# Four-wheeled lunar rover for tests on Earth

**Who and why**
- A space robotics team needs a small rover to rehearse driving and soil collecting in sand pits before it commits to flight hardware.
- The team builds, drives and repairs it itself. Four a year.

**Driving**
- 0.2 m/s, for 1.5 hours on a 25.2 V battery that can be swapped in the field
- Climb a 20° sand slope; turn on the spot
- Keep all four wheels on the ground with one on a 100 mm rock
- Pass over a 70 mm stone anywhere between the wheels
- Take 140 N upward on any one wheel

**Collecting**
- An arm on the front carries 1 kg of scoop and soil and reaches level ground ahead of the body.
- Scoops fit by two M4 screws and two 3 mm dowels, on opposite diagonals of a 10 x 12 mm rectangle.
- Take 90 N sideways at the tool, and survive the rover driving on with the tool caught.

**Body**
- Fits a transport case of 550 x 510 x 440 mm inside, arm stowed
- 20 kg at most, with battery
- Takes 150 N from a hand leaning on top
- Carries the team's stereo cameras (126 mm between lenses), looking ahead and behind
- Carries solar cells on top and sides for charging trials

**Safety**
- An open hand brought down on top must hit the stop. It cuts the drives and leaves the computer logging.

**Environment**
- Dry, fine, abrasive sand and dust, in normal air. No rain.

**Cost and supply**
- A premium test machine: a lost test day costs more than a better part. Money tied up in tooling is hard to justify.
- The team has lathes, mills and an electronics bench. Regular suppliers do sheet work, welding, printing, castings, mouldings, composites and circuit boards.

---

## What sand, rocks and a caught tool ask for

At the 20 kg limit the rover weighs 196 N, or 49 N a wheel. I choose 200 mm wheels, so that a 100 mm rock reaches only to about the axle's height. With sand drag taken as 0.2 of the weight, a 20° slope needs 196 x (0.34 + 0.2) = 106 N, or 2.7 N m a wheel on average. Lifting one wheel up a steep face needs 49 N x 0.1 m = 4.9 N m for a moment.

If the tool catches, the wheels push with about 0.6 of 18 kg, the mass I budget: 106 N. That load, and 90 N across the tool, size the arm.

## Keeping four wheels down

A rigid frame lifts a wheel on the first rock. A spring that lets one wheel rise 100 mm while its load only doubles has a rate of 0.49 N/mm. It then sits 100 mm down under the rover's own weight, so it needs 200 mm of stroke, and the body dips whenever the arm digs.

I use two rockers, one a side, each with two wheels 268 mm apart. A differential bar in the hull makes them turn in opposite senses, so the hull takes their mean angle. A 100 mm rock tilts one rocker by asin(100/268) = 22°, or 11° each way from the hull. The stops are at 15°.

At 15° the raised axle is 135.6 mm up and the wheel's top 235.6, which leaves 10.4 mm under the deck. The stops must therefore be stiff: about 2 mm of squeeze where the crank lands would put the wheel on the deck. They are 3 mm pads of hard polyurethane on aluminium rails.

140 N on a wheel, 141 mm from the pivot, gives 20 N m. The 30 mm crank, at 15°, turns that into 0.69 kN in each link, whose rod ends take 5.3. Both links pull on the bar's 12 mm steel post, 15 mm from its flange: 1.38 kN x 15 mm / 168 mm³ = 123 MPa, against a yield of 750. The rockers are 12 mm 6061 plate, laser-cut and then milled, with all three seats machined in one set-up.

## Steering by the wheels alone

Four steering joints would add four motors and four more seals against dust. Skid steering needs neither, if the wheelbase is short and the track wide. Turning on the spot at a friction of 0.6 takes 0.6 x 196 N x 0.134 m = 15.8 N m. Over a track of 356 mm that is 44 N a side, or 2.2 N m a wheel. The price is a short base for slopes.

## A sealed drive in each wheel

A bought 26 mm brushless gear motor gives 4.5 N m rated, 8 N m peak and 20 rpm, which is 0.21 m/s. It sits in a turned 6061 housing inside the wheel. Its keyed output turns a separate 42CrMo4 shaft in two 15 x 28 x 7 bearings, so the gearhead carries no wheel load.

The bearings lie side by side, 7 mm between centres, to keep the drive short. A side push of 0.6 x 140 N at the rim, with the wheel's 18 mm offset, loads them with (84 x 100 + 140 x 18) / 7 = 1.6 kN. Such a bearing is good for about 2.2 kN static, so this is a tight spot. A lip seal closes the housing, and the wheel's boss runs 16 mm over its nose as a labyrinth.

The wheel is one piece of PA12: a 4 mm rim, 12 grousers, and six spokes of four struts. Milling it would turn most of a 200 mm block into chips, and a mould can't pay at 16 wheels a year. Powder printing needs no supports under the struts.

## A shoulder low in an open bay

An arm on top of the deck would need a link of nearly 400 mm to reach the ground. Then 90 N across the tool gives 35 N m, or 1.6 kN on each joint bearing, beyond its 1.3 kN. I put the shoulder in a bay at the front of the hull, 141 mm up. A 175 mm link is then enough, and the plate's tip touches the ground 30 mm ahead of the nose.

The furthest reach is 195 mm, since the wrist never straightens fully. The 90 N gives 17.5 N m, and over load centres 22 mm apart 0.8 kN a bearing. Payload and wrist ask about 2.4 N m of the shoulder, and its 22 mm gear motor is rated 4.3.

A caught tool would put 106 N x 0.141 m = 15 N m on a gearhead with a peak of 5.3. So the link turns in a slip clutch: 2 faces x 0.35 x 690 N x 11.1 mm = 5.4 N m, set on the bench to 5.3. Hardened pins stop the link at its ends of travel. The shoulder's angle sensor reads the link itself, so the controller notices a slip and stops the wheels.

The bracket stands on two dowels, one in a round hole and one in a slot. Their spacing may then scatter between pieces, and any arm fits any hull.

## A body of folded sheet and tapped bar

A composite shell needs moulds, and a welded one warps and can't be opened. I fold 5052 sheet, 3.04 mm for hull and floor and 2.28 mm for the skins, and screw the deck's skins to 12 mm square 6061 bars. Folded parts scatter by some tenths, so M3 holes are 3.6 mm. Camera frames, cradle and control well are printed nylon. Rubber plugs and sponge shut the larger openings at the folds; silicone closes the rest.

## Power, stop and leads

Wheels at rated torque draw 4 x 1.4 A x 4.5/8 = 3.2 A, or 79 W. Computer and cameras take 25 W and the boards about 10. A 252 Wh pack then lasts 2.2 hours.

The stop button sits in a well behind the top panel. Its head stands 19.7 mm above the lid and 7.7 above the panel. In a well 12 mm deeper it would lie 4.3 mm below the panel: a palm laid across the rover would still meet it, but fingers pointing forward would rest on the panel first. The button trips within 4.5 mm, so it does so 3.2 mm before the panel can stop the hand. Its two contacts cut the motor rail and the bridges' enable line; the computer has its own supply.

Wheel leads lie in closed channels in the rockers and enter through hollow pivot axles. The arm's leads plug in at the bulkhead.

## Building and mending it

The hull comes first, with its bar, pivots and rockers; then battery cradle, tray and boards; then floor, sides, ends and lid. The arm is built on the bench. Battery, rear wall and wheels go on last. A drive is changed as a unit. The battery slides out after five screws. The boards are harder to reach: the lid's 28 screws come off before the hatch.

## Check against the brief

- **Case:** met, 492 x 460 x 395 mm.
- **Mass:** not shown yet. 18 kg is a budget, 2 under the limit; the pieces' masses must be added up, and the rover is to be weighed.
- **Speed:** 0.21 m/s at the rim on 24 V, 5% over the need, which slip in sand can use up. To be measured there; if it falls short, the gearheads need a lower ratio.
- **Running time:** met by calculation, 2.2 hours; 1.4 if every wheel motor stayed at its current limit.
- **Battery swap:** met, five screws and a plug.
- **Slope and turning:** turning torque met, 2.2 N m against 4.5. The slope asks 2.7 on average, but with the centre of mass 250 mm up the rear pair carries 0.5 + 250/268 x tan 20° = 84% of the weight. Each rear wheel then needs 106 N x 0.84 x 0.1 m / 2 = 4.5 N m, all of its rating; the motors' heat on a long climb is to be worked out. Grip in loose sand is to be tested. If the centre of mass is 250 mm up and midway between the axles, the rover tips at atan(134/250) = 28°. The rear wheels at peak torque could also wind it over a step, so the controller stops it at 25° of pitch.
- **Rock:** met, up to 134 mm by geometry.
- **Stone:** met, 79 mm under the rockers' ends and 110 under the hull.
- **140 N on a wheel:** links, post and wheel bearings hold by calculation; the nylon wheel and the sheet behind the post are to be tested. Wheel to deck at the loaded stop is estimated at 4 to 5 mm; to be tested.
- **Arm payload, reach and scoop fit:** met, with 2.4 N m of the shoulder's 4.3 when the load's centre is at the tool seat, and the ground reached 30 mm ahead of the nose.
- **90 N sideways:** the bearings hold. A stainless end screw, at 4.3 kN, would keep the shoulder's faces shut only to 16 N m of the 17.5, which ask for 4.3 kN x 17.5/16 = 4.7 kN. So this one is class 10.9 steel, tightened to 6.5 kN: it holds to 16 x 6.5/4.3 = 24 N m, and a quarter less pull still leaves 4.9 kN. The clutch's spring holds the link flat only to about 690 N x 13 mm = 9 N m; beyond that the link tilts until its bush takes the load. To be tested. The 8.5 N m that the spring leaves presses the bush's edges with 6 x 8.5 N m / (16 mm x 7² mm²) = 65 MPa; a composite bush stands about 250 at rest.
- **Caught tool:** the clutch protects the shoulder between its stops, but must be set below the gearhead's peak of 5.3 N m, as friction scatters. The wrist has no clutch and needs one: at the shoulder's stops 106 N overloads it once a scoop reaches 5.3 / 106 = 0.05 m from its axis. To be tested.
- **150 N on top:** to be tested; a plain lid would bend about 3 mm.
- **Stop:** met by geometry for a hand brought down at the button. On the front of the lid it misses; if the team means that too, a second button is needed. Either contact cuts the drives and the computer stays on. A palm laid across the rover meets the head; with the fingers forward the head trips with 7.7 - 4.5 = 3.2 mm left above the panel, and that is to be tested.
- **Cameras:** met, a 126 mm pair at each end.
- **Solar cells:** fitted; charging to be tested.
- **Dust:** to be tested, above all at the tail's vents, which only felt covers.
- **Four a year:** met, with no moulds.
- **Cost:** not costed.

One weak spot asks for care: no joint has a holding brake, so a wheel must be chocked whenever the rover is left on a slope. With the drives cut, a 10 ohm resistor across the motor rail slows the wheels but can't hold them. On a hard 20° slope each wheel is turned by 196 N x 0.34 x 0.1 m / 4 = 1.7 N m, or 4.2 mN m at its motor behind 406:1. A motor that runs at 8120 rpm on 24 V gives 28 mN m an ampere, so the four send 0.6 A through the resistor. With 1.4 V for the diodes that takes 7.4 of the 24 V: even without gear drag the rover creeps at about a third of its driving speed, 0.07 m/s. This stays open: the wheel motors need brakes that close without power, unless the team, still to be asked, settles for chocks.

The others aren't settled either. The bulkhead has 0.3 mm of room under the floor, less than folding can scatter, and may need filing; its sides must be drawn lower by the folds' tolerance, while its top flange stays to carry the hood. The chin's sponge is squeezed by only 1.5 mm, to be checked against the same tolerance. The pack lies 1 mm under the board tray; its greatest height must be known before the pillars are cut. The arm's bearing spacers must be ground to suit each pair.

design.py (build123d, millimetres) builds the pieces and their assembly, and ends with product, the parts list, where each made piece names the folder of its shop programs. Part 1 of 4:

FILE: design.py
"""Lunar rover, first Earth prototype: four driven wheels on two linked rockers, and a two-axis tool arm.

The nose points to -y, +x is the rover's left, y = 0 at the rocker pivots. Folded skins are drawn on these datum planes.
"""
import math
from collections import defaultdict

from build123d import *


# ---------------------------------------------------------------- stock and fits
SKIN, PLATE, BAR = 2.28, 3.04, 12  # thin sheet, thick sheet, square bar
CLEAR = {2.5: 2.7, 3: 3.6, 4: 4.5, 5: 5.5}  # screw clearance holes; M3 is of the coarse series, for folded and printed pieces
PITCH = {2.5: 0.45, 3: 0.5, 4: 0.7, 5: 0.8}
CLINCH_HOLE, CLINCH_HOLE_M4, INSERT_HOLE, INSERT_LENGTH = 4.2, 5.4, 4, 4
LEAD_IN, SLIP, GAP = 0.4, 0.03, 0.3  # chamfer, play of a sliding fit, room between skins
STUB_HEX, AXLE_HEX = (12, 12.2), (18, 18.5)  # hexagon drives: across the flats, and the hole that the broach follows
# An M5 end screw (4.3 kN) and a thick washer clamp each hub and eye to its inner rings; the faces stay shut to 16 N m
# The shoulder's screw is of class 10.9 and tightened to 6.5 kN; its faces stay shut to 24 N m
END_SCREW, END_WASHER, END_SINK = 5, (16, 4), 11.2  # the washer is countersunk for ISO 10642
END_DRAW = 0.8  # air at the shaft's shoulder and end; a pair of rings may be 0.5 narrow
SIDES = {"left": 1, "right": -1}

# ---------------------------------------------------------------- axes
WHEEL_R, WHEEL_WIDTH, WHEEL_X, AXLE_Y, GROUSER_TIP = 100, 96, 178, 134, 2.4
WHEEL_TURN = 7
AXLE_Z = WHEEL_R * math.cos(math.radians(WHEEL_TURN)) + GROUSER_TIP / 2 * math.sin(math.radians(WHEEL_TURN))
PIVOT_Z, ROCK = 145, 15
LEG_DROP = PIVOT_Z - AXLE_Z
LEG_ANGLE, LEG_LENGTH = math.degrees(math.atan2(LEG_DROP, AXLE_Y)), math.hypot(AXLE_Y, LEG_DROP)
SHOULDER_Y, SHOULDER_Z, ARM_LENGTH, ARM_ANGLE, ARM_X = -130, 141, 175, 53, -40
SHOULDER_RANGE, WRIST_RANGE = 100, 75  # down from the stowed place; to either side
WRIST_Y = SHOULDER_Y - ARM_LENGTH * math.cos(math.radians(ARM_ANGLE))
WRIST_Z = SHOULDER_Z + ARM_LENGTH * math.sin(math.radians(ARM_ANGLE))

# ---------------------------------------------------------------- deck
NOSE_Y, CHIN_Y, WAIST_Y, TAIL_Y = -238.5, -143, 97, 217.5
DECK_BOTTOM, NOSE_BOTTOM, DECK_TOP = 246, 293, 375
DECK_HALF, QUARTER_ANGLE = 181, 18
NOSE_IN, TAIL_IN, FLOOR_TOP, LID_Z = NOSE_Y + SKIN, TAIL_Y - SKIN, DECK_BOTTOM + PLATE, DECK_TOP - SKIN
NOSE_HALF = DECK_HALF + SKIN
TAIL_HALF = DECK_HALF - (TAIL_IN - WAIST_Y) * math.tan(math.radians(QUARTER_ANGLE))
CHIN_SLOPE = (NOSE_BOTTOM - DECK_BOTTOM) / (CHIN_Y - NOSE_IN)
BAY_HALF, BAY_TOP, HOOD_FOOT_X, HOOD_FOOT_Y = 88, 304, 111, -138  # the arm's bay in the deck
RAIL_X, POST_Y = DECK_HALF - SKIN - BAR / 2, NOSE_IN + BAR / 2
TOP_RAIL_Z, LOW_RAIL_Z, NOSE_RAIL_Z = LID_Z - BAR / 2, FLOOR_TOP + BAR / 2, BAY_TOP + SKIN + BAR / 2
TOP_RAIL, LOW_RAIL, POST = (NOSE_IN + BAR, 92), (-140, 92), (297, LID_Z)  # from, to
NOSE_RAIL_HALF, TAIL_RAIL_HALF, TAIL_RAIL_Y = 107, 118, TAIL_IN - BAR / 2
QUARTER_RAIL, QUARTER_MIDDLE, QUARTER_UPRIGHT, QUARTER_ACROSS = 100, 62, (-42, 0, 42), (-21, 21)
NOSE_FLANGE, TAIL_FLANGE = (165, 28), (118, 20)  # half width, depth
SIDE_FLANGE_X, SIDE_FLANGE_SCREW_X, SIDE_FLANGE_SCREW_Z = 124, 130.5, (268, 296, 324, 352)
LID_SIDE_Y, LID_NOSE_X, LID_NOSE_Y, LID_TAIL_X, LID_TAIL_Y = (-214, -191, -170, -144, 47, 75), (30, 88, 152), -218, (50, 105), 204
LID_CAP_Y, LID_SLIT, LID_SLIT_AT = LID_SIDE_Y[3:], (1.6, 52), (167.6, -183)  # where the screws have tall heads; a slit over each top rail
POST_SCREW_Z, NOSE_RAIL_SCREW_X, TAIL_RAIL_SCREW_X = (311, 334, 358), 101, (-90, 0, 90)
HOOD_NOSE_X, HOOD_REAR_X, HOOD_FOOT_SCREWS = (-58, -20, 20, 58), (-55, 0, 55), [(104.5, y) for y in (-125, -90, -68)]
FLOOR_SIDE_Y, FLOOR_TAIL_X, SIDE_HIDDEN_Y = (-75, -10, 55), (-108, 108), (-30, 80)
WING_SCREW_Z, WING_TOP_Y, WING_POST_Z, WING_LOW_Y, WING_END = 369, (-120, 85), 302, -134, 95
WING_PIN_HOLES, WING_PIN_D = [(-232, 296), (-141, 250)], 2.5  # for the template in which the cells are glued, 1.6 clear of the screws' heads
CELL_SIZE, CELL_PITCH, CELL_FIRST_Y, CELL_ROWS = (54, 57, 2), 55, -208.5, {336: range(6), 275: range(2, 6)}
CELL_PAD, WING_LEAD_D, LINK_WINDOW = 10, 6, 8  # each cell has two pads on its back, so far from its middle
RIBBON, CELL_LINK = (1.4, 56, 0.2), (2, 0.2, 4)  # the links: width, thickness and lap
PANEL_SIZE, PANEL_Y, PANEL_POSTS, PANEL_RISE, PANEL_SPACER_D = (256, 210, 2), -50, (121, 98), 10, 13
PANEL_RESTS, PANEL_REST_D = [(0, 0), (-95, 0), (95, 0), (0, -80), (0, 80)], (20, 16.8)  # rubber pads under the panel, from its middle
PANEL_WASHER = (3.2, 7, 0.5)  # nylon, under each head
FLEX_Y, FLEX_WINDOW, FLEX_SCREWS, FLEX_X, FLEX_SIZE, FLEX_SLIT_Y, FLEX_DROP = -181, (54, 24), (33, 12), 12, (15, 0.4), -6, 12
ANTENNA_Y, ANTENNA_X, ANTENNA_SIZE, ANTENNA_NOTCH, ANTENNA_SCREWS = -6, 164, (1.6, 32), (159, 44), (157, 31)
ANTENNA_TOP, ANTENNA_TAB, ANTENNA_LEAD_WAY = 393, (11, 20, 0.3), 3  # the ground tab lies under the lid, on a bare patch
STEREO_WINDOW, STEREO_SCREWS, BASELINE, STEREO_EAR_X = (174, 33), (91, 15.5), 126, 82
MONO_WINDOW, MONO_SCREWS, MONO_FIXING = (48, 49), (22, 28.5), [(-14, 16.5), (14, -16.5)]
NOSE_STEREO, NOSE_MONO, TAIL_STEREO, TAIL_MONO = (0, 343), (-139, 333), (27, 344), (-96, 333)  # x, z
BEZEL, BEZEL_EDGE, LENS_D, RING_D, RING_T, RING_SEAT = 6, 4, 16, 28, 1.6, 0.8
VENT_Z, VENT_HEIGHT, VENT_HALF, VENT_PITCH, VENT_COUNT = (265, 297), 27, 13, 38, 6
FILTER_SIZE = (236, 38, 1)
BADGE_SIZE, NOSE_BADGE, HULL_BADGE_Z = (60, 72, 0.91), (136, 334), 175
# Rubber and sponge shut the chin's corners and tip against sand; the other fixed seams and reliefs get a bead of silicone, which is left out
CHIN_PLUG, CHIN_PLUG_Y, CHIN_PLUG_TOP = (6, 0.5), -160, 262  # thickness and squeeze
CHIN_SEAL, CHIN_SEAL_AT = (76, 5, 6), (128.5, 296.5)  # the floor's upper edge squeezes it by 30%
BEARER_X, BEARER_Y, BEARER_SCREWS = (91, 125), (-156, -75), HOOD_FOOT_SCREWS[:2]

# ---------------------------------------------------------------- hull
HULL_HALF, HULL_FRONT, HULL_REAR, HULL_BOTTOM, HULL_TAIL_Z = 100, -135, 197, 112, 132
HULL_IN, HULL_FLOOR, KEEL_END, KNEE_Y, LIP_Y = HULL_HALF - PLATE, HULL_BOTTOM + PLATE, 145, 148, 124
BULKHEAD_Y, BULKHEAD_FLANGE, BULKHEAD_HALF, BULKHEAD_SIDE_Z = -50, 22, 84, (124, DECK_BOTTOM - GAP)
BULKHEAD_SCREW_Y, BULKHEAD_SCREW_Z, BULKHEAD_SCREW_X = -65.5, (135, 168, 201, 234), (-65, 0, 65)
LIP_SCREWS = [(x, 131) for x in (-60, 0, 60)]
HULL_RAIL, HULL_RAIL_X, HULL_RAIL_Z = (BULKHEAD_Y + 1, HULL_REAR - PLATE), HULL_IN - BAR / 2, DECK_BOTTOM - BAR / 2
HULL_RAIL_SIDE_Y, HULL_RAIL_DECK_Y, HULL_RAIL_END_DEPTH = (-20, 70, 158), (-35, 85, 172), 9
OPENING_HALF, OPENING_Y, HATCH_HALF, HATCH_Y, HATCH_SCREW_Y, HATCH_EAR = 83, (-14, 188), 86, (-28, 194), (10, 140), 8  # way down to the boards
FLOOR_PLUG, HOOD_PLUG = (10, 1.5), (8, 0.5)  # they shut the bulkhead's bend reliefs: thickness and squeeze
ARM_SOCKET, ARM_SOCKET_HOLE, ARM_SOCKET_LENGTH, ARM_PLUG = (74, 226), 16.2, (10, 13), (19, 28)  # M12 connectors: before and behind the flange; height and reach of the outlet
BATTERY, BATTERY_Y, CRADLE_WALL, CRADLE_HEIGHT = (138, 75, 72), 82, 3, 24
PILLAR_D, PILLAR_LENGTH, PILLARS, PILLAR_THREAD = 10, 76, (77, 30), 10  # the tray lies 1 over the pack
CRADLE_RAMP, CRADLE_FLARE, STRAP, STRAP_LOOP = 14, 2.5, (20, 1.2), (30, 45)
PAD, PAD_SQUEEZE, KEEPER = (70, 16, 6), 2, (132, 17, 20)  # soft EPDM sponge, 40 kPa at this squeeze: 45 N on the pack
TRAY_HALF, TRAY_Y, TRAY_Z, STANDOFF = 84, (24, 188), HULL_FLOOR + PILLAR_LENGTH, 8
BOARD_T, BOARD_Z = 1.6, TRAY_Z + STANDOFF
PACK_VOLTS, WHEEL_AMPS, ARM_AMPS, COMPUTER_WATTS = 25.2, 1.4, 0.3, 25  # the currents give each gearhead its peak torque
DRIVE_BOARD, DRIVE_BOARD_HOLES, DRIVE_BOARD_Y = (54, 78), (23, 35), 66
DRIVE_BOARD_X = {"left": 56, "arm": 0, "right": -56}
DRIVE_SOCKETS = {"motor A": (-12.5, -26.5), "motor B": (12.5, -26.5), "supply": (-12, 33), "signals": (6, 34)}
POWER_BOARD, POWER_BOARD_HOLES, POWER_BOARD_Y = (160, 76), [(x, y) for x in (-65, 0, 65) for y in (-33, 33)], 147
POWER_SOCKETS = {"battery": (71, 15), "switch": (71, -3), "stop": (49, 30), "charge": (34, 30), "solar": (-49, 30), "computer": (-34, 30), "serial": (-66, 20),
                 "shoulder sensor": (-47, -12), "wrist sensor": (-62, -12),
                 **{f"{name} {lead}": (x + dx, -23) for name, x in DRIVE_BOARD_X.items() for lead, dx in (("supply", -13), ("signals", 6))}}
DECK_GROMMETS, DECK_GROMMET_D = [(55, 158), (-50, 160)], 20
MODULES = {"Computer": ((0, 52), (100, 80, 34)), "Radio": ((-138, 55), (50, 70, 14)), "Solar charger": ((-138, -25), (50, 70, 18)),
           "Inertial unit": ((138, 45), (40, 30, 10))}  # place and size
MODULE_EDGE, ON_FLOOR, ON_HATCH = 4, ("Radio", "Solar charger", "Inertial unit"), ("Computer",)
USB_ROOM = 47  # straight before each USB socket, for a plug of 35 and its way out
MODULE_Z = {name: (FLOOR_TOP if name in ON_HATCH else DECK_BOTTOM) + STANDOFF for name in MODULES}
CHARGE_SOCKET, CHARGE_HOLE = (138, 0), 8.2  # faces down under the deck, out of falling sand
CONTROL_Y, CONTROLS = 112, {"stop": (0, 62, 5, 16.2), "switch": (-70, 40, 25, 12.2)}  # wells in the lid behind the top panel: x, diameter, depth, hole
WELL_WALL, WELL_SCREWS, WELL_MIDDLE = 2.5, (63, 28), (-32, CONTROL_Y)
SWITCH_KEY = (1.8, 0.8)  # keeps the switch from turning in its hole

# ---------------------------------------------------------------- wheel and its drive; z runs outward from the gearhead's face
RIM_R, RIM_T, CROWN, GROUSERS = 89.5, 4, 2, 12
GROUSER_ROOT, GROUSER_CORNER = 10, 4
SLOTS, SLOT_PITCH, SLOT_SIZE = 17, 4.6, (24, 2)
SPOKES, STRUT, STRUT_SPREAD, STRUT_Z = 6, (4.6, 6), (7.5, 2.6), [(19.5, -7), (42.5, -2)]  # spread and z: at the boss, at the rim
SADDLE_R, SADDLE_Z, SPOKE_FOOT = 81, (-12, 3), (10, 78)  # four deeper ribs carry each spoke; its foot's width and inner radius
BOSS_D, BOSS_START, BOSS_BORE, WEB, WEB_HOLE = 44, 16, 36, 4.5, 16.6
HUB_D, HUB_LENGTH, HUB_PCD, HUB_SCREWS, STUB_D = 30, 9, 22, 6, 13.5
MOTOR_X, WHEEL_MOTOR = 180.5, dict(d=26, length=66, gear=44, boss=12, pcd=19)
OUTPUT_D, OUTPUT_LENGTH, MOTOR_BOSS, MOTOR_THREAD = 8, 23.3, 2, 4.5
OUTPUT_KEY, OUTPUT_KEY_TO, OUTPUT_KEY_Z = 3, 5.4, (7, 23)  # DIN 6885 A 3 x 3 x 16, 93 MPa on its flank at 8 N m
UNDERCUT_D, UNDERCUT_Z = 11.4, (23, 26)  # the slotting tool runs out here
WHEEL_BEARING, WHEEL_BEARING_Z, WHEEL_SEAL = (15, 28, 7), 8.5, (18, 28, 5)  # 6902
TUBE_D, TUBE_BORE, TUBE_SPIGOT, TUBE_FLANGE, TUBE_WALL, TUBE_NOSE_D, TUBE_RELIEF_D, TUBE_END = 30, 26.5, (29, 4), (40, 5), 3, 33, 25, 29.5
TUBE_PCD, TUBE_SCREWS, CAP_TAIL, CAP_TAIL_R, CAP_TAIL_SCREWS = 34, 6, 26, 11, [(28, -6.5), (28, 6.5)]
WHEEL_COLLAR, HUB_Z, END_THREAD = (18.5, 2.5), 30.5, 11
WHEEL_CLIP_Z = WHEEL_BEARING_Z + 2 * WHEEL_BEARING[2]
CLIPS = {28: (29.4, 1.2, 2.9, 4.8), 32: (33, 1.2, 2.3, 0)}  # DIN 472, and a snap ring without lugs: groove, thickness, width, lugs
CLIP_PLAY = 0.1

# ---------------------------------------------------------------- rocker and pivot; z runs outward from the hull's side
ROCKER_X, ROCKER_T, ROCKER_HUB_R, ROCKER_EYE_R, LEG_WIDTH, ROCKER_BLEND = 113, 12, 25, 20, (42, 30), 12
LEG_POCKET, LEG_POCKET_WIDTH, LEG_POCKET_DEPTH = (42, 94), (24, 18), 3
CHANNEL, AXLE_RECESS = (6, 7.5), 1.5  # width and depth of the cable channel
LEAD_WAYS = [(16, ROCKER_T), (27, 10.5)]  # at each drive the channel steps down to a notch through the seat, so the lead goes in with its motor: reach, depth
STRIP = (105, 7.2, 3)  # closes the channel, squeezed by a sixth
PIVOT_BEARING, PIVOT_BEARING_Z, PIVOT_SEAL = (20, 32, 7), (-49, -9), (22, 32, 5)  # 6804
PIVOT_FLANGE, PIVOT_BODY_D, PIVOT_LIP, PIVOT_PCD, PIVOT_SCREW_ANGLES = (60, 6), 38, (28, 2), 52, (-120, -60, 0, 60, 120)
AXLE_FLANGE, AXLE_PCD, AXLE_BORE, AXLE_MOUTH, AXLE_END = (40, 7.5), 31, 12, 3, -73
AXLE_THREAD_D, AXLE_THREAD, AXLE_RUN_OUT = 17, 8, 1.6  # M17 x 1 for a KM3 locknut
PIVOT_CLIP_Z, PIVOT_SPAN = PIVOT_BEARING_Z[1] + PIVOT_BEARING[2], PIVOT_BEARING_Z[1] - PIVOT_BEARING_Z[0] - PIVOT_BEARING[2]
PIVOT_SPACER_D, PIVOT_SPACER_BELLY, CRANK_SPACER, LOCKNUT = 23.5, (28, 3), 3, (28, 5)
CRANK_R, CRANK_T, CRANK_HUB_R = 30, 14, 15
CRANK_END_R = CRANK_HUB_R - CRANK_R * math.sin(math.radians(ROCK))  # its flank lies level on the buffer at full travel
CRANK_Z = PIVOT_BEARING_Z[0] - CRANK_SPACER - CRANK_T
AXLE_HEX_END = CRANK_Z + CRANK_T + 0.5
BUFFER, BUFFER_AT = (16, BAR, 3), (HULL_HALF + CRANK_Z + CRANK_T / 2, 28)  # thin, hard pads, primed and bonded with polyurethane adhesive
STOP_RAIL_HALF, STOP_RAIL_SCREW_X = 92, 70
BALL_WIDTH, BALL_SPACER, ROD_END_LENGTH, ROD_LENGTH = 8, (7.5, 2), 27, 40
LINK_X = HULL_HALF + CRANK_Z + CRANK_T + BALL_SPACER[1] + BALL_WIDTH / 2
BEAM_Z, BEAM_T, BEAM_HUB_R, BEAM_END_R, BUSH, END_PLAY = 222, 8, 14, 7, (12, 18, 20), 0.1  # differential bar
BEAM_HUB_HALF, BEAM_HUB_T = 16, 18  # the hub reaches under the links' line of pull
BEAM_Y = -CRANK_R - BALL_WIDTH / 2 - BALL_SPACER[1] - BEAM_T
BUSH_Y = BEAM_Y - (BUSH[2] - BEAM_HUB_T) / 2
POST_FLANGE, POST_PILOT, POST_PCD = (46, BUSH_Y - END_PLAY - BULKHEAD_Y), (10, 2.5), 36
POST_LENGTH = POST_FLANGE[1] + BUSH[2] + 2 * END_PLAY

# ---------------------------------------------------------------- arm; z runs along the output from the gearhead's face
ARM_MOTOR, MOTOR_CAP = dict(d=22, length=74, gear=43, boss=11, pcd=16), (21, 3, 10, 3)
# 71802 in pairs, back to back. Their load centres lie 22 apart, so 90 N across the tool at full reach puts 0.8 kN on each
ARM_BEARING, ARM_BEARING_Z, ARM_COLLAR = (15, 24, 5), (7.5, 20.5), (17.5, 1.5)
ARM_BODY_D, ARM_BLANK_D, ARM_FLANGE_R, ARM_FLANGE_T, EAR_AT, EAR_R = 28, 46, 14.5, 5, 17.5, 4
ARM_LIP, ARM_SEAL = (22, 1.2), (18, 24, 3)  # the lip lies between bearing and seal
ARM_SEAT_Z, ARM_SPAN = ARM_BEARING_Z[1] + ARM_BEARING[2], ARM_BEARING_Z[1] - ARM_BEARING_Z[0] - ARM_BEARING[2]
ARM_SPAN_STOCK = 0.3  # on each face of the spacers between the bearings, which are ground to suit their pair
ARM_SPIGOT_BORE, ARM_SPIGOT_RISE = 21.6, ARM_BEARING_Z[0] - PLATE - 0.05  # centres the housing and shuts its bearings in
MAGNET, SENSOR, SENSOR_FLAT = (ARM_COLLAR[0], 21, 4), (8, 4, 14), 13.4  # the wrist's sensor reads the ring through the aluminium
SENSOR_Z, SENSOR_LEAD_R = {"shoulder": 15.5, "wrist": PLATE + ARM_FLANGE_T}, 23.4  # the shoulder's faces a ring in the link, beyond the clutch
LEAD_BUSH = (4, 2.2)  # nylon; it takes the shoulder sensor's lead through the bracket
# At each eye a hardened pin in the link swings in the open between two horns of the housing. The rover's whole push, 15 N m, is 750 N there:
# 170 MPa in the pin and 85 MPa in its hole
STOP_PIN, STOP_PIN_HOLE, STOP_R, HORN_TIP, HORN_TIP_R, COLLAR_R, COLLAR_T = (5, 16), 4.98, 20, 20.5, 1.5, 15, 5
LINK_Z, LINK_T, LINK_WIDTH, LINK_EYE_R, LINK_BLEND, LINK_GROOVE = 30, 10, 16, (17, 14), 8, (7, 2.5, 121)
# Slip clutch in the shoulder's eye: 2 faces x 0.35 x 690 N x 11.1 mm. Its nut is set on the bench to slip at the gearhead's peak, 5.3 N m,
# which is 38 N of drag at the ground, and is then locked with thread lock
CLUTCH_D, CLUTCH_FLANGE, CLUTCH_HEX, CLUTCH_BUSH, LINING = 16, (26, 2), (14, 14.2), (18, 8), (18.2, 1)
PRESSURE_PLATE, CLUTCH_LENGTH, CLUTCH_CAP, CLUTCH_NUT, CLUTCH_PITCH = (32, 2.5), 14, 6, (19, 4), 1
DISC_SPRING, DISC_CONE, DISC_TRAVEL = (16.3, 31.5, 0.8), 1.05, 0.8  # DIN 2093 C; its force hardly changes as the linings wear
LINK_MAGNET, LINK_RECESS = (27, 31, 2.5), (31.1, CLUTCH_FLANGE[1] + LINING[1])
ARM_LEAD_D, LINK_TIE_X, TIE = 3.5, (-42, 0), (2.5, 1)  # from the link's middle; width, thickness
SHOULDER_EARS, WRIST_EARS, WRIST_T, EAR_SINK = 60, 65, 6, (6, 3.2)
TOOL_AT, TOOL_PITCH, TOOL_DOWEL = 26, (5, 6), 3  # the collector's seat: two M4 and two dowel holes
BRACKET_T, BRACKET_RECESS, FOOT_WIDTH, FOOT_T, FOOT_Y, FOOT_THREAD = 12, 23, 32, 7, (HULL_FRONT, -99), 8.5
FOOT_ROWS, FOOT_DOWEL = [ARM_X - PLATE + x for x in (BRACKET_T / 2, FOOT_WIDTH - BRACKET_T / 2)], (4, 10)
FOOT_SCREWS, FOOT_DOWELS = ([(x, y) for x in FOOT_ROWS for y in ys] for ys in ((-129, -105), (-117,)))
FOOT_SLOT = (5, 4.05)  # in the tub, along the line of the dowels: the reamed hole places the bracket, the slot only squares it


# ================================================================ sketch and feature helpers
def polar(r, degrees):
    return r * math.cos(math.radians(degrees)), r * math.sin(math.radians(degrees))


def ring_of(pcd, count, start=0.0):
    return [polar(pcd / 2, start + 360 * k / count) for k in range(count)]


def corners(half, middle=(0, 0)):
    return [(middle[0] + a * half[0], middle[1] + b * half[1]) for a in (-1, 1) for b in (-1, 1)]


def both(points):
    """The points and their mirror images in x."""
    return [(s * x, y) for s in (1, -1) for x, y in points]


def mirrored(half):
    """A closed outline from its half at +x."""
    return half + [(-p[0], *p[1:]) for p in reversed(half)]


def outline(points):
    """A face through (x, y) or (x, y, corner radius)."""
    if sum(a[0] * b[1] - b[0] * a[1] for a, b in zip(points, points[1:] + points[:1])) < 0:
        points = points[::-1]
    face = Face(Wire.make_polygon([p[:2] for p in points]))
    for radius in {p[2] for p in points if len(p) > 2}:
        spots = [Vector(p[:2]) for p in points if p[2:] == (radius,)]
        face = face.fillet_2d(radius, [v for v in face.vertices() if any((Vector(v) - s).length < 1e-5 for s in spots)])
    return face


def folded(path, t):
    """The section of a folded sheet: path is one face, the metal lies to its left, inside radii are one thickness."""
    ways = [(Vector(b) - Vector(a)).normalized() for a, b in zip(path, path[1:])]
    near, far = [], []
    for k, p in enumerate(path):
        a, b = ways[max(k - 1, 0)], ways[min(k, len(ways) - 1)]
        q = Vector(p) + Vector(-a.Y - b.Y, a.X + b.X) * (t / (1 + a.dot(b)))
        radii = [(), ()] if k in (0, len(ways)) else [(2 * t,), (t,)] if a.cross(b).Z > 0 else [(t,), (2 * t,)]
        near.append((*p, *radii[0]))
        far.append((q.X, q.Y, *radii[1]))
    return outline(near + far[::-1])


def wrapped(circles):
    """The outline of a belt round circles (x, y, r), given anticlockwise."""
    out = []
    for (x0, y0, r0), (x1, y1, r1) in zip(circles, circles[1:] + circles[:1]):
        out.append(math.degrees(math.atan2(y1 - y0, x1 - x0) - math.acos((r0 - r1) / math.hypot(x1 - x0, y1 - y0))))
    on = lambda c, angle: Vector(c[:2]) + Vector(polar(c[2], angle))
    edges = []
    for k, c in enumerate(circles):
        sweep = (out[k] - out[k - 1]) % 360
        edges.append(Edge.make_three_point_arc(on(c, out[k - 1]), on(c, out[k] - sweep / 2), on(c, out[k])))
        edges.append(Edge.make_line(on(c, out[k]), on(circles[(k + 1) % len(circles)], out[k])))
    return Face(Wire(edges))


def stepped(start, *rows, inside=False):
    """Points (r, z) of a turned contour from z = start through rows (diameter, to z), with lead-ins on its outer corners."""
    points, z, out = [], start, -1 if inside else 1
    for k, (d, to) in enumerate(rows):
        r, ends = d / 2, []
        for other, at, way in ((k - 1, z, 1), (k + 1, to, -1)):
            rise = out * (r - rows[other][0] / 2) if 0 <= other < len(rows) else 9
            c = min(LEAD_IN, rise / 2, (to - z) / 4)
            ends += [(r - out * c, at), (r, at + way * c)][::way] if rise > 0 else [(r, at)]
        points, z = points + ends, to
    return points


def turned(outer, inner=None):
    """Revolves the section between an outer and an inner contour about z."""
    with BuildSketch(Plane.XZ) as section:
        add(outline(outer + (inner or [(0, outer[0][1]), (0, outer[-1][1])])[::-1]))
    revolve(section.sketch, Axis.Z)


def slab(face, plane, amount, mode=Mode.ADD):
    """Extrudes a flat outline from a plane."""
    extrude(plane * face, amount, dir=plane.z_dir, mode=mode)


def holes(plane, points, d, depth):
    """Holes from a plane into the metal on its positive side (on the other, if depth is negative)."""
    add([Solid.make_cylinder(d / 2, abs(depth), Plane(plane.from_local_coords(p), z_dir=plane.z_dir * math.copysign(1, depth))) for p in points], mode=Mode.SUBTRACT)


def seats(points, d, length):
    """Through bores from z = 0, with a lead-in at each end."""
    bore = stepped(0, (d, length), inside=True)
    plug = Solid.revolve(Plane.XZ * outline([(0, 0), *bore, (0, length)]), 360, Axis.Z)
    add([Pos(*p) * plug for p in points], mode=Mode.SUBTRACT)


def blind_thread(plane, size, depth):
    """A tapped hole along the plane's z: the thread, then three pitches of core hole and the drill's point."""
    r, end = (size - PITCH[size]) / 2, depth + 3 * PITCH[size]
    section = outline([(0, 0), (size / 2, 0), (size / 2, depth), (r, depth), (r, end), (0, end + 0.6 * r)])
    add(plane * Solid.revolve(Plane.XZ * section, 360, Axis.Z), mode=Mode.SUBTRACT)


def block(x, y, z, mode=Mode.ADD):
    """A box between (from, to) along each axis."""
    with Locations((sum(x) / 2, sum(y) / 2, sum(z) / 2)):
        Box(abs(x[1] - x[0]), abs(y[1] - y[0]), abs(z[1] - z[0]), mode=mode)


def barrel(d, z0, z1, mode=Mode.ADD):
    with Locations((0, 0, (z0 + z1) / 2)):
        Cylinder(d / 2, z1 - z0, mode=mode)


def clip_groove(size, z):
    """Groove for the circlip of a bore of that size, beginning at z."""
    (groove, t, *_), r = CLIPS[size], size / 2 - 0.5
    section = outline([(r, z), (groove / 2, z), (groove / 2, z + t + CLIP_PLAY), (r, z + t + CLIP_PLAY)])
    add(Solid.revolve(Plane.XZ * section, 360, Axis.Z), mode=Mode.SUBTRACT)


def hexagon(across):
    return outline(ring_of(across / math.cos(math.radians(30)), 6))


def flats(size, z0, z1):
    """Mills a shaft to a hexagon drive between z0 and z1; its corners stay round."""
    slab(Face(Wire.make_circle(size[0]), [hexagon(size[0] - SLIP).outer_wire()]), at_z(z0), z1 - z0, Mode.SUBTRACT)


def hex_seats(points, size, length):
    """Broached through holes from z = 0 for a hexagon drive."""
    seats(points, size[1], length)
    for p in points:
        slab(Pos(*p) * hexagon(size[0]), Plane.XY, length, Mode.SUBTRACT)


def at_z(z):
    return Plane.XY.offset(z)


def at_y(y):
    """Points on it are (x, z); it looks toward the nose."""
    return Plane.XZ.offset(-y)


def at_x(x):
    """Points on it are (y, z); it looks to the rover's left."""
    return Plane.YZ.offset(x)


def on_quarter(along, inward):
    """A point in plan on the left rear quarter: from the middle of its rail, and in from its outer face."""
    dy, dx = polar(1, QUARTER_ANGLE)
    return DECK_HALF - (QUARTER_MIDDLE + along) * dx - inward * dy, WAIST_Y + (QUARTER_MIDDLE + along) * dy - inward * dx


def quarter_plane(side):
    """The outer face of a rear quarter, from the middle of its rail; points on it are (along, z)."""
    (x, y), (dy, dx) = on_quarter(0, 0), polar(1, QUARTER_ANGLE)
    return Plane((side * x, y, 0), x_dir=(-dx, side * dy, 0), z_dir=(side * dy, dx, 0))


def deck_plan(inset, front, rear):
    """The left half of the deck's plan, inset from the side plates' outer faces."""
    x, y = on_quarter(0, inset)
    slope = math.tan(math.radians(QUARTER_ANGLE))
    return [(DECK_HALF - inset, front), (DECK_HALF - inset, y - (DECK_HALF - inset - x) / slope), (x - (rear - y) * slope, rear)]


def module_holes(name, middle=(0, 0)):
    w, l, _ = MODULES[name][1]
    return corners((w / 2 - MODULE_EDGE, l / 2 - MODULE_EDGE), middle)


# ---------------------------------------------------------------- screw patterns that several pieces share
QUARTER_SCREWS = [on_quarter(s, SKIN + BAR / 2) for s in QUARTER_UPRIGHT]
LID_NOSE_SCREWS, LID_TAIL_SCREWS = both([(x, LID_NOSE_Y) for x in LID_NOSE_X]), both([(x, LID_TAIL_Y) for x in LID_TAIL_X])
LID_CAP_SCREWS = both([(RAIL_X, y) for y in LID_CAP_Y])
LID_SCREWS = both([(RAIL_X, y) for y in LID_SIDE_Y if y not in LID_CAP_Y] + QUARTER_SCREWS) + LID_NOSE_SCREWS + LID_TAIL_SCREWS
FLOOR_SCREWS = both([(RAIL_X, y) for y in FLOOR_SIDE_Y] + QUARTER_SCREWS[::2]) + [(x, TAIL_RAIL_Y) for x in FLOOR_TAIL_X]
DECK_SCREWS, HATCH_SCREWS = (both([(HULL_RAIL_X, y) for y in row]) for row in (HULL_RAIL_DECK_Y, HATCH_SCREW_Y))
NOSE_SCREWS = both([(RAIL_X, z) for z in POST_SCREW_Z] + [(NOSE_RAIL_SCREW_X, NOSE_RAIL_Z)])
SIDE_FLANGE_SCREWS = [(SIDE_FLANGE_SCREW_X, z) for z in SIDE_FLANGE_SCREW_Z]
TAIL_RAIL_SCREWS = [(x, LOW_RAIL_Z) for x in TAIL_RAIL_SCREW_X]
WING_SCREWS = [(y, WING_SCREW_Z) for y in (POST_Y, *WING_TOP_Y)] + [(POST_Y, WING_POST_Z), (WING_LOW_Y, LOW_RAIL_Z)]
SIDE_HIDDEN_SCREWS = [(y, LOW_RAIL_Z) for y in SIDE_HIDDEN_Y]
CELLS = [(CELL_FIRST_Y + k * CELL_PITCH, z) for z, row in CELL_ROWS.items() for k in row]
# A wing's cells are in series: rearward along the upper row, down, and forward along the lower one
CELL_SEAMS = [(CELL_FIRST_Y + (k + 0.5) * CELL_PITCH, z) for z, row in CELL_ROWS.items() for k in row[:-1]]
WING_LEADS = [(CELL_FIRST_Y + row[0] * CELL_PITCH - CELL_PAD, z) for z, row in CELL_ROWS.items()]
ROW_SEAM = (CELLS[-1][0] + CELL_PAD, sum(CELL_ROWS) / 2)
CELL_LINK_SIZE, ROW_LINK_SIZE = (CELL_PITCH - 2 * CELL_PAD + CELL_LINK[2], *CELL_LINK[:2]), (CELL_LINK[0], max(CELL_ROWS) - min(CELL_ROWS) + CELL_LINK[2], CELL_LINK[1])
HOOD_NOSE_SCREWS, HOOD_REAR_SCREWS = [(x, POST_Y) for x in HOOD_NOSE_X], [(x, BULKHEAD_SCREW_Y) for x in HOOD_REAR_X]
BULKHEAD_SIDE_SCREWS, BULKHEAD_FLOOR_SCREWS = [(BULKHEAD_SCREW_Y, z) for z in BULKHEAD_SCREW_Z], [(x, BULKHEAD_SCREW_Y) for x in BULKHEAD_SCREW_X]
HULL_RAIL_SCREWS, REAR_WALL_SCREWS = [(y, HULL_RAIL_Z) for y in HULL_RAIL_SIDE_Y], both([(HULL_RAIL_X, HULL_RAIL_Z)])
PIVOT_SCREWS = [(y, PIVOT_Z + z) for z, y in (polar(PIVOT_PCD / 2, a) for a in PIVOT_SCREW_ANGLES)]
BEAM_POST_SCREWS = [(x, BEAM_Z + z) for x, z in ring_of(POST_PCD, 4, 45)]
STOP_RAIL_SCREWS = corners((STOP_RAIL_SCREW_X, BUFFER_AT[1]))
PILLAR_SCREWS, PANEL_SCREWS = corners(PILLARS, (0, BATTERY_Y)), corners(PANEL_POSTS, (0, PANEL_Y))
BOARD_SCREWS = [p for x in DRIVE_BOARD_X.values() for p in corners(DRIVE_BOARD_HOLES, (x, DRIVE_BOARD_Y))] + [(x, POWER_BOARD_Y + y) for x, y in POWER_BOARD_HOLES]
FLOOR_MODULE_SCREWS, HATCH_MODULE_SCREWS = ([p for name in names for p in module_holes(name, MODULES[name][0])] for names in (ON_FLOOR, ON_HATCH))
LID_FITTING_SCREWS = corners(FLEX_SCREWS, (0, FLEX_Y)) + corners(ANTENNA_SCREWS, (0, ANTENNA_Y))
CONTROL_SCREWS = corners(WELL_SCREWS, WELL_MIDDLE)
SIDE_VIEW = [(NOSE_IN, NOSE_BOTTOM), (CHIN_Y, DECK_BOTTOM)]  # the chin's lower edge


# ================================================================ hull
def make_hull_tub():
    with BuildPart() as tub:
        slab(folded([(-HULL_HALF, DECK_BOTTOM), (-HULL_HALF, HULL_BOTTOM), (HULL_HALF, HULL_BOTTOM), (HULL_HALF, DECK_BOTTOM)], PLATE), at_y(HULL_REAR - PLATE), HULL_REAR - PLATE - HULL_FRONT)
        edge = HULL_FLOOR + PLATE + GAP  # the sides stay level until the rear wall's slope meets them, and so cover its edges
        meet = KNEE_Y + (HULL_REAR - KNEE_Y) * (edge - HULL_FLOOR) / (HULL_TAIL_Z - HULL_FLOOR)
        rise = [(KEEL_END, HULL_BOTTOM - 1), (HULL_REAR, HULL_BOTTOM - 1), (HULL_REAR, HULL_TAIL_Z), (meet, edge), (KEEL_END, edge)]
        slab(outline(rise), at_x(-HULL_HALF), 2 * HULL_HALF, Mode.SUBTRACT)
        for points, d in (([(0, PIVOT_Z)], PIVOT_BODY_D + 0.2), (PIVOT_SCREWS, CLINCH_HOLE_M4), (BULKHEAD_SIDE_SCREWS + HULL_RAIL_SCREWS, CLEAR[3])):
            holes(at_x(-HULL_HALF), points, d, 2 * HULL_HALF)
        holes(at_z(HULL_BOTTOM), BULKHEAD_FLOOR_SCREWS + LIP_SCREWS, CLEAR[3], PLATE)
        holes(at_z(HULL_BOTTOM), PILLAR_SCREWS + FOOT_SCREWS + STOP_RAIL_SCREWS, CLEAR[4], PLATE)
        holes(at_z(HULL_BOTTOM), FOOT_DOWELS[:1], FOOT_DOWEL[0], PLATE)
        with BuildSketch(at_z(HULL_BOTTOM)), Locations(FOOT_DOWELS[1]):
            SlotOverall(*FOOT_SLOT)
        extrude(amount=PLATE, mode=Mode.SUBTRACT)
        block((-HULL_HALF, HULL_HALF), (HULL_FRONT, BEARER_Y[1] + GAP), (DECK_BOTTOM - PLATE, DECK_BOTTOM), Mode.SUBTRACT)
    return tub.part


def make_bulkhead():
    front, (low, high) = BULKHEAD_Y - BULKHEAD_FLANGE, BULKHEAD_SIDE_Z
    with BuildPart() as wall:
        slab(folded([(HULL_IN, front), (HULL_IN, BULKHEAD_Y), (-HULL_IN, BULKHEAD_Y), (-HULL_IN, front)], PLATE), at_z(low), high - low)
        slab(folded([(front, HULL_FLOOR), (BULKHEAD_Y, HULL_FLOOR), (BULKHEAD_Y, BAY_TOP), (front, BAY_TOP)], PLATE), at_x(-BULKHEAD_HALF), 2 * BULKHEAD_HALF)
        block((GAP - BAY_HALF, BAY_HALF - GAP), (BULKHEAD_Y - PLATE, BULKHEAD_Y), (high, BAY_TOP - 3 * PLATE))
        holes(at_x(-HULL_IN), BULKHEAD_SIDE_SCREWS, CLINCH_HOLE, 2 * HULL_IN)
        holes(at_z(HULL_FLOOR), BULKHEAD_FLOOR_SCREWS, CLINCH_HOLE, PLATE)
        holes(at_z(BAY_TOP), HOOD_REAR_SCREWS, CLINCH_HOLE, -PLATE)
        for points, d in (([(0, BEAM_Z)], POST_PILOT[0] + 0.2), (BEAM_POST_SCREWS, CLEAR[4]), (both([ARM_SOCKET]), ARM_SOCKET_HOLE)):
            holes(at_y(BULKHEAD_Y), points, d, PLATE)
    return wall.part


def corner_plug(width, height, radius, size):
    """Rubber, for a bend relief of that width and height; the origin is the hull's inside corner, and the plug is squeezed at its other two sides."""
    t, squeeze = size
    with BuildPart() as plug:
        slab(outline([(0, 0, radius), (width + squeeze, 0, 0.5), (width + squeeze, height + squeeze, 0.5), (0, height + squeeze, 0.5)]), Plane.XY, t)
    return plug.part


def make_floor_plug():
    return corner_plug(HULL_IN - BULKHEAD_HALF, BULKHEAD_SIDE_Z[0] - HULL_FLOOR, PLATE, FLOOR_PLUG)


def make_hood_plug():
    return corner_plug(BAY_HALF - BULKHEAD_HALF, 3 * PLATE, SKIN, HOOD_PLUG)


def make_deck_bearer():
    """Lies on the front of the hull's side wall and carries the deck's chin."""
    with BuildPart() as bearer:
        slab(outline([(x, y, 2) for x, ys in zip(BEARER_X, (BEARER_Y, BEARER_Y[::-1])) for y in ys]), Plane.XY, PLATE)
        holes(Plane.XY, BEARER_SCREWS, CLEAR[3], PLATE)
    return bearer.part


def make_hull_rear_wall():
    half = HULL_IN - GAP
    with BuildPart() as wall:
        slab(folded([(LIP_Y, HULL_FLOOR), (KNEE_Y, HULL_FLOOR), (HULL_REAR, HULL_TAIL_Z), (HULL_REAR, DECK_BOTTOM - GAP)], PLATE), at_x(-half), 2 * half)
        block((-HULL_HALF, HULL_HALF), (HULL_REAR - PLATE, HULL_REAR), (HULL_TAIL_Z + 3 * PLATE, DECK_BOTTOM - GAP))
        for s in SIDES.values():  # the lip clears the tub's bends
            block((s * (half - PLATE), s * HULL_HALF), (LIP_Y, KEEL_END + GAP), (HULL_BOTTOM, HULL_TAIL_Z), Mode.SUBTRACT)
        holes(at_z(HULL_FLOOR), LIP_SCREWS, CLEAR[3], PLATE)
        holes(at_y(HULL_REAR), REAR_WALL_SCREWS, CLEAR[3], PLATE)
    return wall.part


def rail(span, upright=(), across=(), size=3):
    """Square bar along x, tapped through upright at each x and across at each (x, z)."""
    with BuildPart() as bar:
        block(span, (-BAR / 2, BAR / 2), (-BAR / 2, BAR / 2))
        holes(at_z(-BAR / 2), [(x, 0) for x in upright], size, BAR)
        holes(at_y(BAR / 2), across, 3, BAR)
    return bar.part


def make_hull_rail():
    with BuildPart() as bar:
        add(rail(HULL_RAIL, HULL_RAIL_DECK_Y + HATCH_SCREW_Y, [(y, 0) for y in HULL_RAIL_SIDE_Y], 4))
        blind_thread(Plane((HULL_RAIL[1], 0, 0), z_dir=(-1, 0, 0)), 3, HULL_RAIL_END_DEPTH)
    return bar.part


def make_stop_rail():
    """Lies across the floor and carries a buffer for each crank, so that a loaded wheel stays clear of the deck."""
    return rail((-STOP_RAIL_HALF, STOP_RAIL_HALF), (-STOP_RAIL_SCREW_X, STOP_RAIL_SCREW_X), size=4)


CRADLE_ROOM = (BATTERY[0] + 1, BATTERY[1])
KEEPER_Y = BATTERY_Y + BATTERY[1] / 2 + PAD[2] - PAD_SQUEEZE


def make_battery_cradle():
    """Open to the rear, with a ramp and a flared mouth: the pack slides freely once the hull's rear wall is off."""
    w, l = CRADLE_ROOM
    mouth = l / 2 + CRADLE_WALL
    with BuildPart() as cradle:
        with BuildSketch():
            RectangleRounded(2 * PILLARS[0] + PILLAR_D + 2 * CRADLE_WALL, l + 2 * CRADLE_WALL, 5)
        extrude(amount=CRADLE_HEIGHT)
        slab(outline(mirrored([(w / 2, -l / 2), (w / 2, mouth - 2 * CRADLE_FLARE), (w / 2 + CRADLE_FLARE, mouth)])), at_z(CRADLE_WALL), CRADLE_HEIGHT, Mode.SUBTRACT)
        slab(outline([(mouth - CRADLE_RAMP, CRADLE_WALL), (mouth, 0.6), (mouth, CRADLE_WALL)]), at_x(-w / 2), w, Mode.SUBTRACT)
        for s in SIDES.values():  # only a lug stays round each pillar
            block((s * (w / 2 + CRADLE_WALL), s * w), (PILLAR_D - PILLARS[1], PILLARS[1] - PILLAR_D), (0, CRADLE_HEIGHT), Mode.SUBTRACT)
        holes(Plane.XY, corners(PILLARS), PILLAR_D + 2 * GAP, CRADLE_HEIGHT)
    return cradle.part


def make_battery_keeper():
    """Glued to the rear wall's lip; the lip's screws clamp it, and its pad presses the pack against the cradle's front."""
    with BuildPart() as keeper:
        block((-KEEPER[0] / 2, KEEPER[0] / 2), (KEEPER_Y, KEEPER_Y + KEEPER[1]), (0, KEEPER[2]))
        fillet(keeper.edges().filter_by(Axis.Z), 2)
        holes(Plane.XY, LIP_SCREWS, INSERT_HOLE, INSERT_LENGTH + 2)
    return keeper.part


PILLAR_OUT = stepped(0, (PILLAR_D, PILLAR_LENGTH))


def make_tray_pillar():
    with BuildPart() as pillar:
        turned(PILLAR_OUT)
        blind_thread(Plane.XY, 4, PILLAR_THREAD)
        blind_thread(Plane((0, 0, PILLAR_LENGTH), z_dir=(0, 0, -1)), 4, PILLAR_THREAD)
    return pillar.part


def flat_plate(size, radius, screws=(), d=3.2):
    with BuildPart() as plate:
        with BuildSketch():
            RectangleRounded(size[0], size[1], radius)
        extrude(amount=size[2])
        if screws:
            holes(Plane.XY, screws, d, size[2])
    return plate.part


def make_battery_pad():
    return flat_plate(PAD, 3)


def make_board_tray():
    with BuildPart() as tray:
        slab(outline(mirrored([(TRAY_HALF, y, 3) for y in TRAY_Y])), Plane.XY, PLATE)
        holes(Plane.XY, PILLAR_SCREWS, CLEAR[4], PLATE)
        holes(Plane.XY, BOARD_SCREWS, CLINCH_HOLE, PLATE)
    return tray.part


def make_drive_board():
    return flat_plate((*DRIVE_BOARD, BOARD_T), 2, corners(DRIVE_BOARD_HOLES))


def make_power_board():
    return flat_plate((*POWER_BOARD, BOARD_T), 2, POWER_BOARD_HOLES)

# ================================================================ deck
def make_deck_floor():
    bay, back, tip = BAY_HALF + SKIN + GAP, BULKHEAD_Y + GAP, NOSE_IN + GAP
    side, waist, tail = deck_plan(SKIN + GAP, CHIN_Y + 10, TAIL_IN - SKIN - GAP)
    tongue = [(SIDE_FLANGE_X - 1, y) for y in (tail[1], TAIL_IN - GAP)]
    with BuildPart() as floor:
        slab(outline(mirrored([(bay, back), (bay, side[1]), side, waist, (*tail, 4), *tongue])), at_z(DECK_BOTTOM), PLATE)
        slab(outline(mirrored([(OPENING_HALF, y, 3) for y in OPENING_Y])), at_z(DECK_BOTTOM), PLATE, Mode.SUBTRACT)
        chin = folded([(tip, DECK_BOTTOM + (CHIN_Y - tip) * CHIN_SLOPE), (CHIN_Y, DECK_BOTTOM), (side[1], DECK_BOTTOM)], PLATE)
        for x in (bay, -side[0]):
            slab(chin, at_x(x), side[0] - bay)
        patterns = [(FLOOR_SCREWS + both(HOOD_FOOT_SCREWS), CLEAR[3]), (DECK_SCREWS + HATCH_SCREWS, CLEAR[4]), (FLOOR_MODULE_SCREWS, CLINCH_HOLE)]
        for points, d in patterns + [([CHARGE_SOCKET], CHARGE_HOLE)]:
            holes(at_z(DECK_BOTTOM), points, d, PLATE)
    return floor.part


def make_deck_hatch():
    """Carries the computer; with it off, a straight driver reaches the boards and the tray."""
    ears = [p for y in HATCH_SCREW_Y for p in ((HATCH_HALF, y - HATCH_EAR, 2), (HULL_IN, y - HATCH_EAR, 3), (HULL_IN, y + HATCH_EAR, 3), (HATCH_HALF, y + HATCH_EAR, 2))]
    with BuildPart() as hatch:
        slab(outline(mirrored([(HATCH_HALF, HATCH_Y[0], 3), *ears, (HATCH_HALF, HATCH_Y[1], 3)])), Plane.XY, PLATE)
        for points, d in ((HATCH_SCREWS, CLEAR[4]), (HATCH_MODULE_SCREWS, CLINCH_HOLE), (DECK_GROMMETS, DECK_GROMMET_D)):
            holes(Plane.XY, points, d, PLATE)
    return hatch.part


def make_bay_hood():
    foot = FLOOR_TOP + 2 * SKIN + 1
    with BuildPart() as hood:
        slab(folded(mirrored([(BAY_HALF, BAY_TOP), (BAY_HALF, FLOOR_TOP), (HOOD_FOOT_X, FLOOR_TOP)][::-1])[::-1], SKIN), at_y(BULKHEAD_Y), BULKHEAD_Y - NOSE_IN)
        chin = [(NOSE_IN, NOSE_BOTTOM), (NOSE_IN, DECK_BOTTOM), (HOOD_FOOT_Y, DECK_BOTTOM), (HOOD_FOOT_Y, foot), (CHIN_Y - (foot - DECK_BOTTOM) / CHIN_SLOPE, foot)]
        slab(outline(chin), at_x(-HOOD_FOOT_X), 2 * HOOD_FOOT_X, Mode.SUBTRACT)
        holes(at_z(BAY_TOP), HOOD_NOSE_SCREWS + HOOD_REAR_SCREWS, CLEAR[3], SKIN)
        holes(at_z(FLOOR_TOP), both(HOOD_FOOT_SCREWS), CLINCH_HOLE, SKIN)
    return hood.part


def make_chin_plug():
    """Rubber, drawn in side view. It lies on the floor against the hood's wall, and shuts the relief ahead of the hood's foot."""
    (t, squeeze), knee = CHIN_PLUG, CHIN_Y + PLATE * math.tan(math.atan(CHIN_SLOPE) / 2)
    rear = HOOD_FOOT_Y + squeeze
    with BuildPart() as plug:
        slab(outline([(rear, FLOOR_TOP), (knee, FLOOR_TOP, PLATE), (CHIN_PLUG_Y, FLOOR_TOP + (knee - CHIN_PLUG_Y) * CHIN_SLOPE), (CHIN_PLUG_Y, CHIN_PLUG_TOP, 1), (rear, CHIN_PLUG_TOP, 1)]), Plane.XY, t)
    return plug.part


def make_chin_seal():
    """Sponge on the back of the nose plate; the floor's tip presses into it."""
    return flat_plate(CHIN_SEAL, 0.5)


def make_left_side_plate():
    with BuildPart() as side:
        slab(folded([*deck_plan(0, NOSE_IN, TAIL_IN), (SIDE_FLANGE_X, TAIL_IN)], SKIN), at_z(DECK_BOTTOM), LID_Z - DECK_BOTTOM)
        slab(outline([*SIDE_VIEW, (NOSE_IN, DECK_BOTTOM)]), at_x(DECK_HALF - SKIN), SKIN, Mode.SUBTRACT)
        holes(at_x(DECK_HALF), WING_SCREWS + SIDE_HIDDEN_SCREWS, CLEAR[3], -SKIN)
        holes(at_x(DECK_HALF), WING_LEADS, WING_LEAD_D, -SKIN)
        holes(at_y(TAIL_IN), SIDE_FLANGE_SCREWS, CLINCH_HOLE, SKIN)
        quarter = quarter_plane(1)
        holes(quarter, [(s, z) for s in QUARTER_ACROSS for z in (LOW_RAIL_Z, TOP_RAIL_Z)], CLEAR[3], -SKIN)
    return side.part


def make_right_side_plate():
    with BuildPart() as side:
        add(make_left_side_plate())
        mirror(about=Plane.YZ, mode=Mode.REPLACE)
    return side.part


def camera_windows(plane, stereo, mono):
    """Windows and screw holes for a stereo and a single camera."""
    for middle, size, screws in ((stereo, STEREO_WINDOW, STEREO_SCREWS), (mono, MONO_WINDOW, MONO_SCREWS)):
        a, b, c, d = corners((size[0] / 2, size[1] / 2), middle)
        slab(outline([(*p, 1) for p in (a, b, d, c)]), plane, SKIN, Mode.SUBTRACT)
        holes(plane, corners(screws, middle), CLEAR[3], SKIN)


def end_plate_top(half, flange_half):
    """The upper left outline of nose or tail: a full-height corner, a bend relief, and the root of the flange."""
    relief = LID_Z - 3 * SKIN
    return [(half, LID_Z), (flange_half + 2, LID_Z), (flange_half + 2, relief, 0.8), (flange_half, relief, 0.8), (flange_half, LID_Z - 2 * SKIN)]


def make_nose_plate():
    half, depth = NOSE_FLANGE
    with BuildPart() as nose:
        slab(outline(mirrored([(BAY_HALF, BAY_TOP, 1), (BAY_HALF, NOSE_BOTTOM, 1), (NOSE_HALF, NOSE_BOTTOM, 1), *end_plate_top(NOSE_HALF, half)])), at_y(NOSE_IN), SKIN)
        slab(folded([(NOSE_Y + depth, LID_Z), (NOSE_Y, LID_Z), (NOSE_Y, LID_Z - 3 * SKIN)], SKIN), at_x(-half), 2 * half)
        camera_windows(at_y(NOSE_IN), NOSE_STEREO, NOSE_MONO)
        holes(at_y(NOSE_IN), NOSE_SCREWS, CLEAR[3], SKIN)
        holes(at_z(LID_Z), LID_NOSE_SCREWS, CLINCH_HOLE, -SKIN)
    return nose.part


def make_tail_plate():
    (half, depth), (low, high), end = TAIL_FLANGE, VENT_Z, VENT_PITCH * VENT_COUNT / 2
    down = [[(x - VENT_HALF, high), (x + VENT_HALF, high), (x, high - VENT_HEIGHT)] for x in (VENT_PITCH * (k + 0.5) - end for k in range(VENT_COUNT))]
    up = [[(max(x - VENT_HALF, -end), low), (min(x + VENT_HALF, end), low), (x, low + VENT_HEIGHT)] for x in (VENT_PITCH * k - end for k in range(VENT_COUNT + 1))]
    with BuildPart() as tail:
        slab(outline(mirrored([(TAIL_HALF, DECK_BOTTOM, 1), *end_plate_top(TAIL_HALF, half)])), at_y(TAIL_Y), SKIN)
        slab(folded([(TAIL_Y, LID_Z - 3 * SKIN), (TAIL_Y, LID_Z), (TAIL_Y - depth, LID_Z)], SKIN), at_x(-half), 2 * half)
        camera_windows(at_y(TAIL_Y), TAIL_STEREO, TAIL_MONO)
        for vent in down + up:
            slab(outline([(*p, 0.8) for p in vent]), at_y(TAIL_Y), SKIN, Mode.SUBTRACT)
        holes(at_y(TAIL_Y), both(SIDE_FLANGE_SCREWS) + TAIL_RAIL_SCREWS, CLEAR[3], SKIN)
        holes(at_z(LID_Z), LID_TAIL_SCREWS, CLINCH_HOLE, -SKIN)
    return tail.part


def make_lid():
    nose, waist, tail = deck_plan(0, NOSE_Y, TAIL_Y)
    x, y0, y1 = ANTENNA_NOTCH[0], ANTENNA_Y - ANTENNA_NOTCH[1] / 2, ANTENNA_Y + ANTENNA_NOTCH[1] / 2
    with BuildPart() as lid:
        with BuildSketch():
            add(outline(mirrored([(*nose, 1), (DECK_HALF, y0), (x, y0, 1), (x, y1, 1), (DECK_HALF, y1), waist, (*tail, 1)])))
            with Locations((0, FLEX_Y)):
                RectangleRounded(*FLEX_WINDOW, 2, mode=Mode.SUBTRACT)
            with Locations(*both([LID_SLIT_AT])):
                SlotOverall(*LID_SLIT[::-1], rotation=90, mode=Mode.SUBTRACT)
        extrude(amount=SKIN)
        for x, d, _, _ in CONTROLS.values():
            holes(Plane.XY, [(x, CONTROL_Y)], d, SKIN)
        holes(Plane.XY, LID_SCREWS + LID_CAP_SCREWS + LID_FITTING_SCREWS + CONTROL_SCREWS, CLEAR[3], SKIN)
        holes(Plane.XY, PANEL_SCREWS, CLINCH_HOLE, SKIN)
    return lid.part


def make_control_well():
    """Hangs under the lid. The stop's head stands 7.7 above the top panel, more than its travel, so it trips before the panel stops a hand; the main switch lies below the lid."""
    with BuildPart() as well:
        with BuildSketch():
            with Locations(WELL_MIDDLE):
                RectangleRounded(2 * (WELL_SCREWS[0] + BEZEL), 2 * (WELL_SCREWS[1] + BEZEL + 1), BEZEL)
        extrude(amount=-BEZEL)
        for x, d, depth, hole in CONTROLS.values():
            with Locations((x, CONTROL_Y)):
                barrel(d + 2 * WELL_WALL, -depth - PLATE, 0)
                barrel(d, -depth, 0, Mode.SUBTRACT)
            holes(at_z(-depth), [(x, CONTROL_Y)], hole, -PLATE)
        (x, _, depth, hole), (width, rise) = CONTROLS["switch"], SWITCH_KEY
        block((x + hole / 2 - rise, x + hole), (CONTROL_Y - width / 2, CONTROL_Y + width / 2), (-depth - PLATE, -depth))
        holes(Plane.XY, CONTROL_SCREWS, INSERT_HOLE, -BEZEL)
    return well.part


def make_solar_wing():
    with BuildPart() as wing:
        slab(outline([(*p, 1) for p in (*SIDE_VIEW, (WING_END, DECK_BOTTOM), (WING_END, DECK_TOP), (NOSE_IN, DECK_TOP))]), Plane.XY, SKIN)
        holes(Plane.XY, WING_SCREWS, CLEAR[3], SKIN)
        holes(Plane.XY, WING_PIN_HOLES, WING_PIN_D, SKIN)
        holes(Plane.XY, SIDE_HIDDEN_SCREWS, 7, SKIN)  # room for the heads of the side plate's screws
        holes(Plane.XY, WING_LEADS, WING_LEAD_D + 2, SKIN)  # and for the grommets' lips
        with BuildSketch():  # the links between the cells lie in windows, clear of the metal
            with Locations(*CELL_SEAMS):
                SlotOverall(CELL_LINK_SIZE[0] + LINK_WINDOW, LINK_WINDOW)
            with Locations(ROW_SEAM):
                SlotOverall(ROW_LINK_SIZE[1] + LINK_WINDOW, LINK_WINDOW, rotation=90)
        extrude(amount=SKIN, mode=Mode.SUBTRACT)
    return wing.part


def make_top_rail():
    return rail(TOP_RAIL, LID_SIDE_Y, [(y, WING_SCREW_Z - TOP_RAIL_Z) for y in WING_TOP_Y])


def make_bottom_rail():
    return rail(LOW_RAIL, FLOOR_SIDE_Y, [(y, 0) for y in (WING_LOW_Y, *SIDE_HIDDEN_Y)])


def make_quarter_rail():
    return rail((-QUARTER_RAIL / 2, QUARTER_RAIL / 2), QUARTER_UPRIGHT, [(s, 0) for s in QUARTER_ACROSS])


def make_nose_rail():
    return rail((-NOSE_RAIL_HALF, NOSE_RAIL_HALF), HOOD_NOSE_X, both([(NOSE_RAIL_SCREW_X, 0)]))
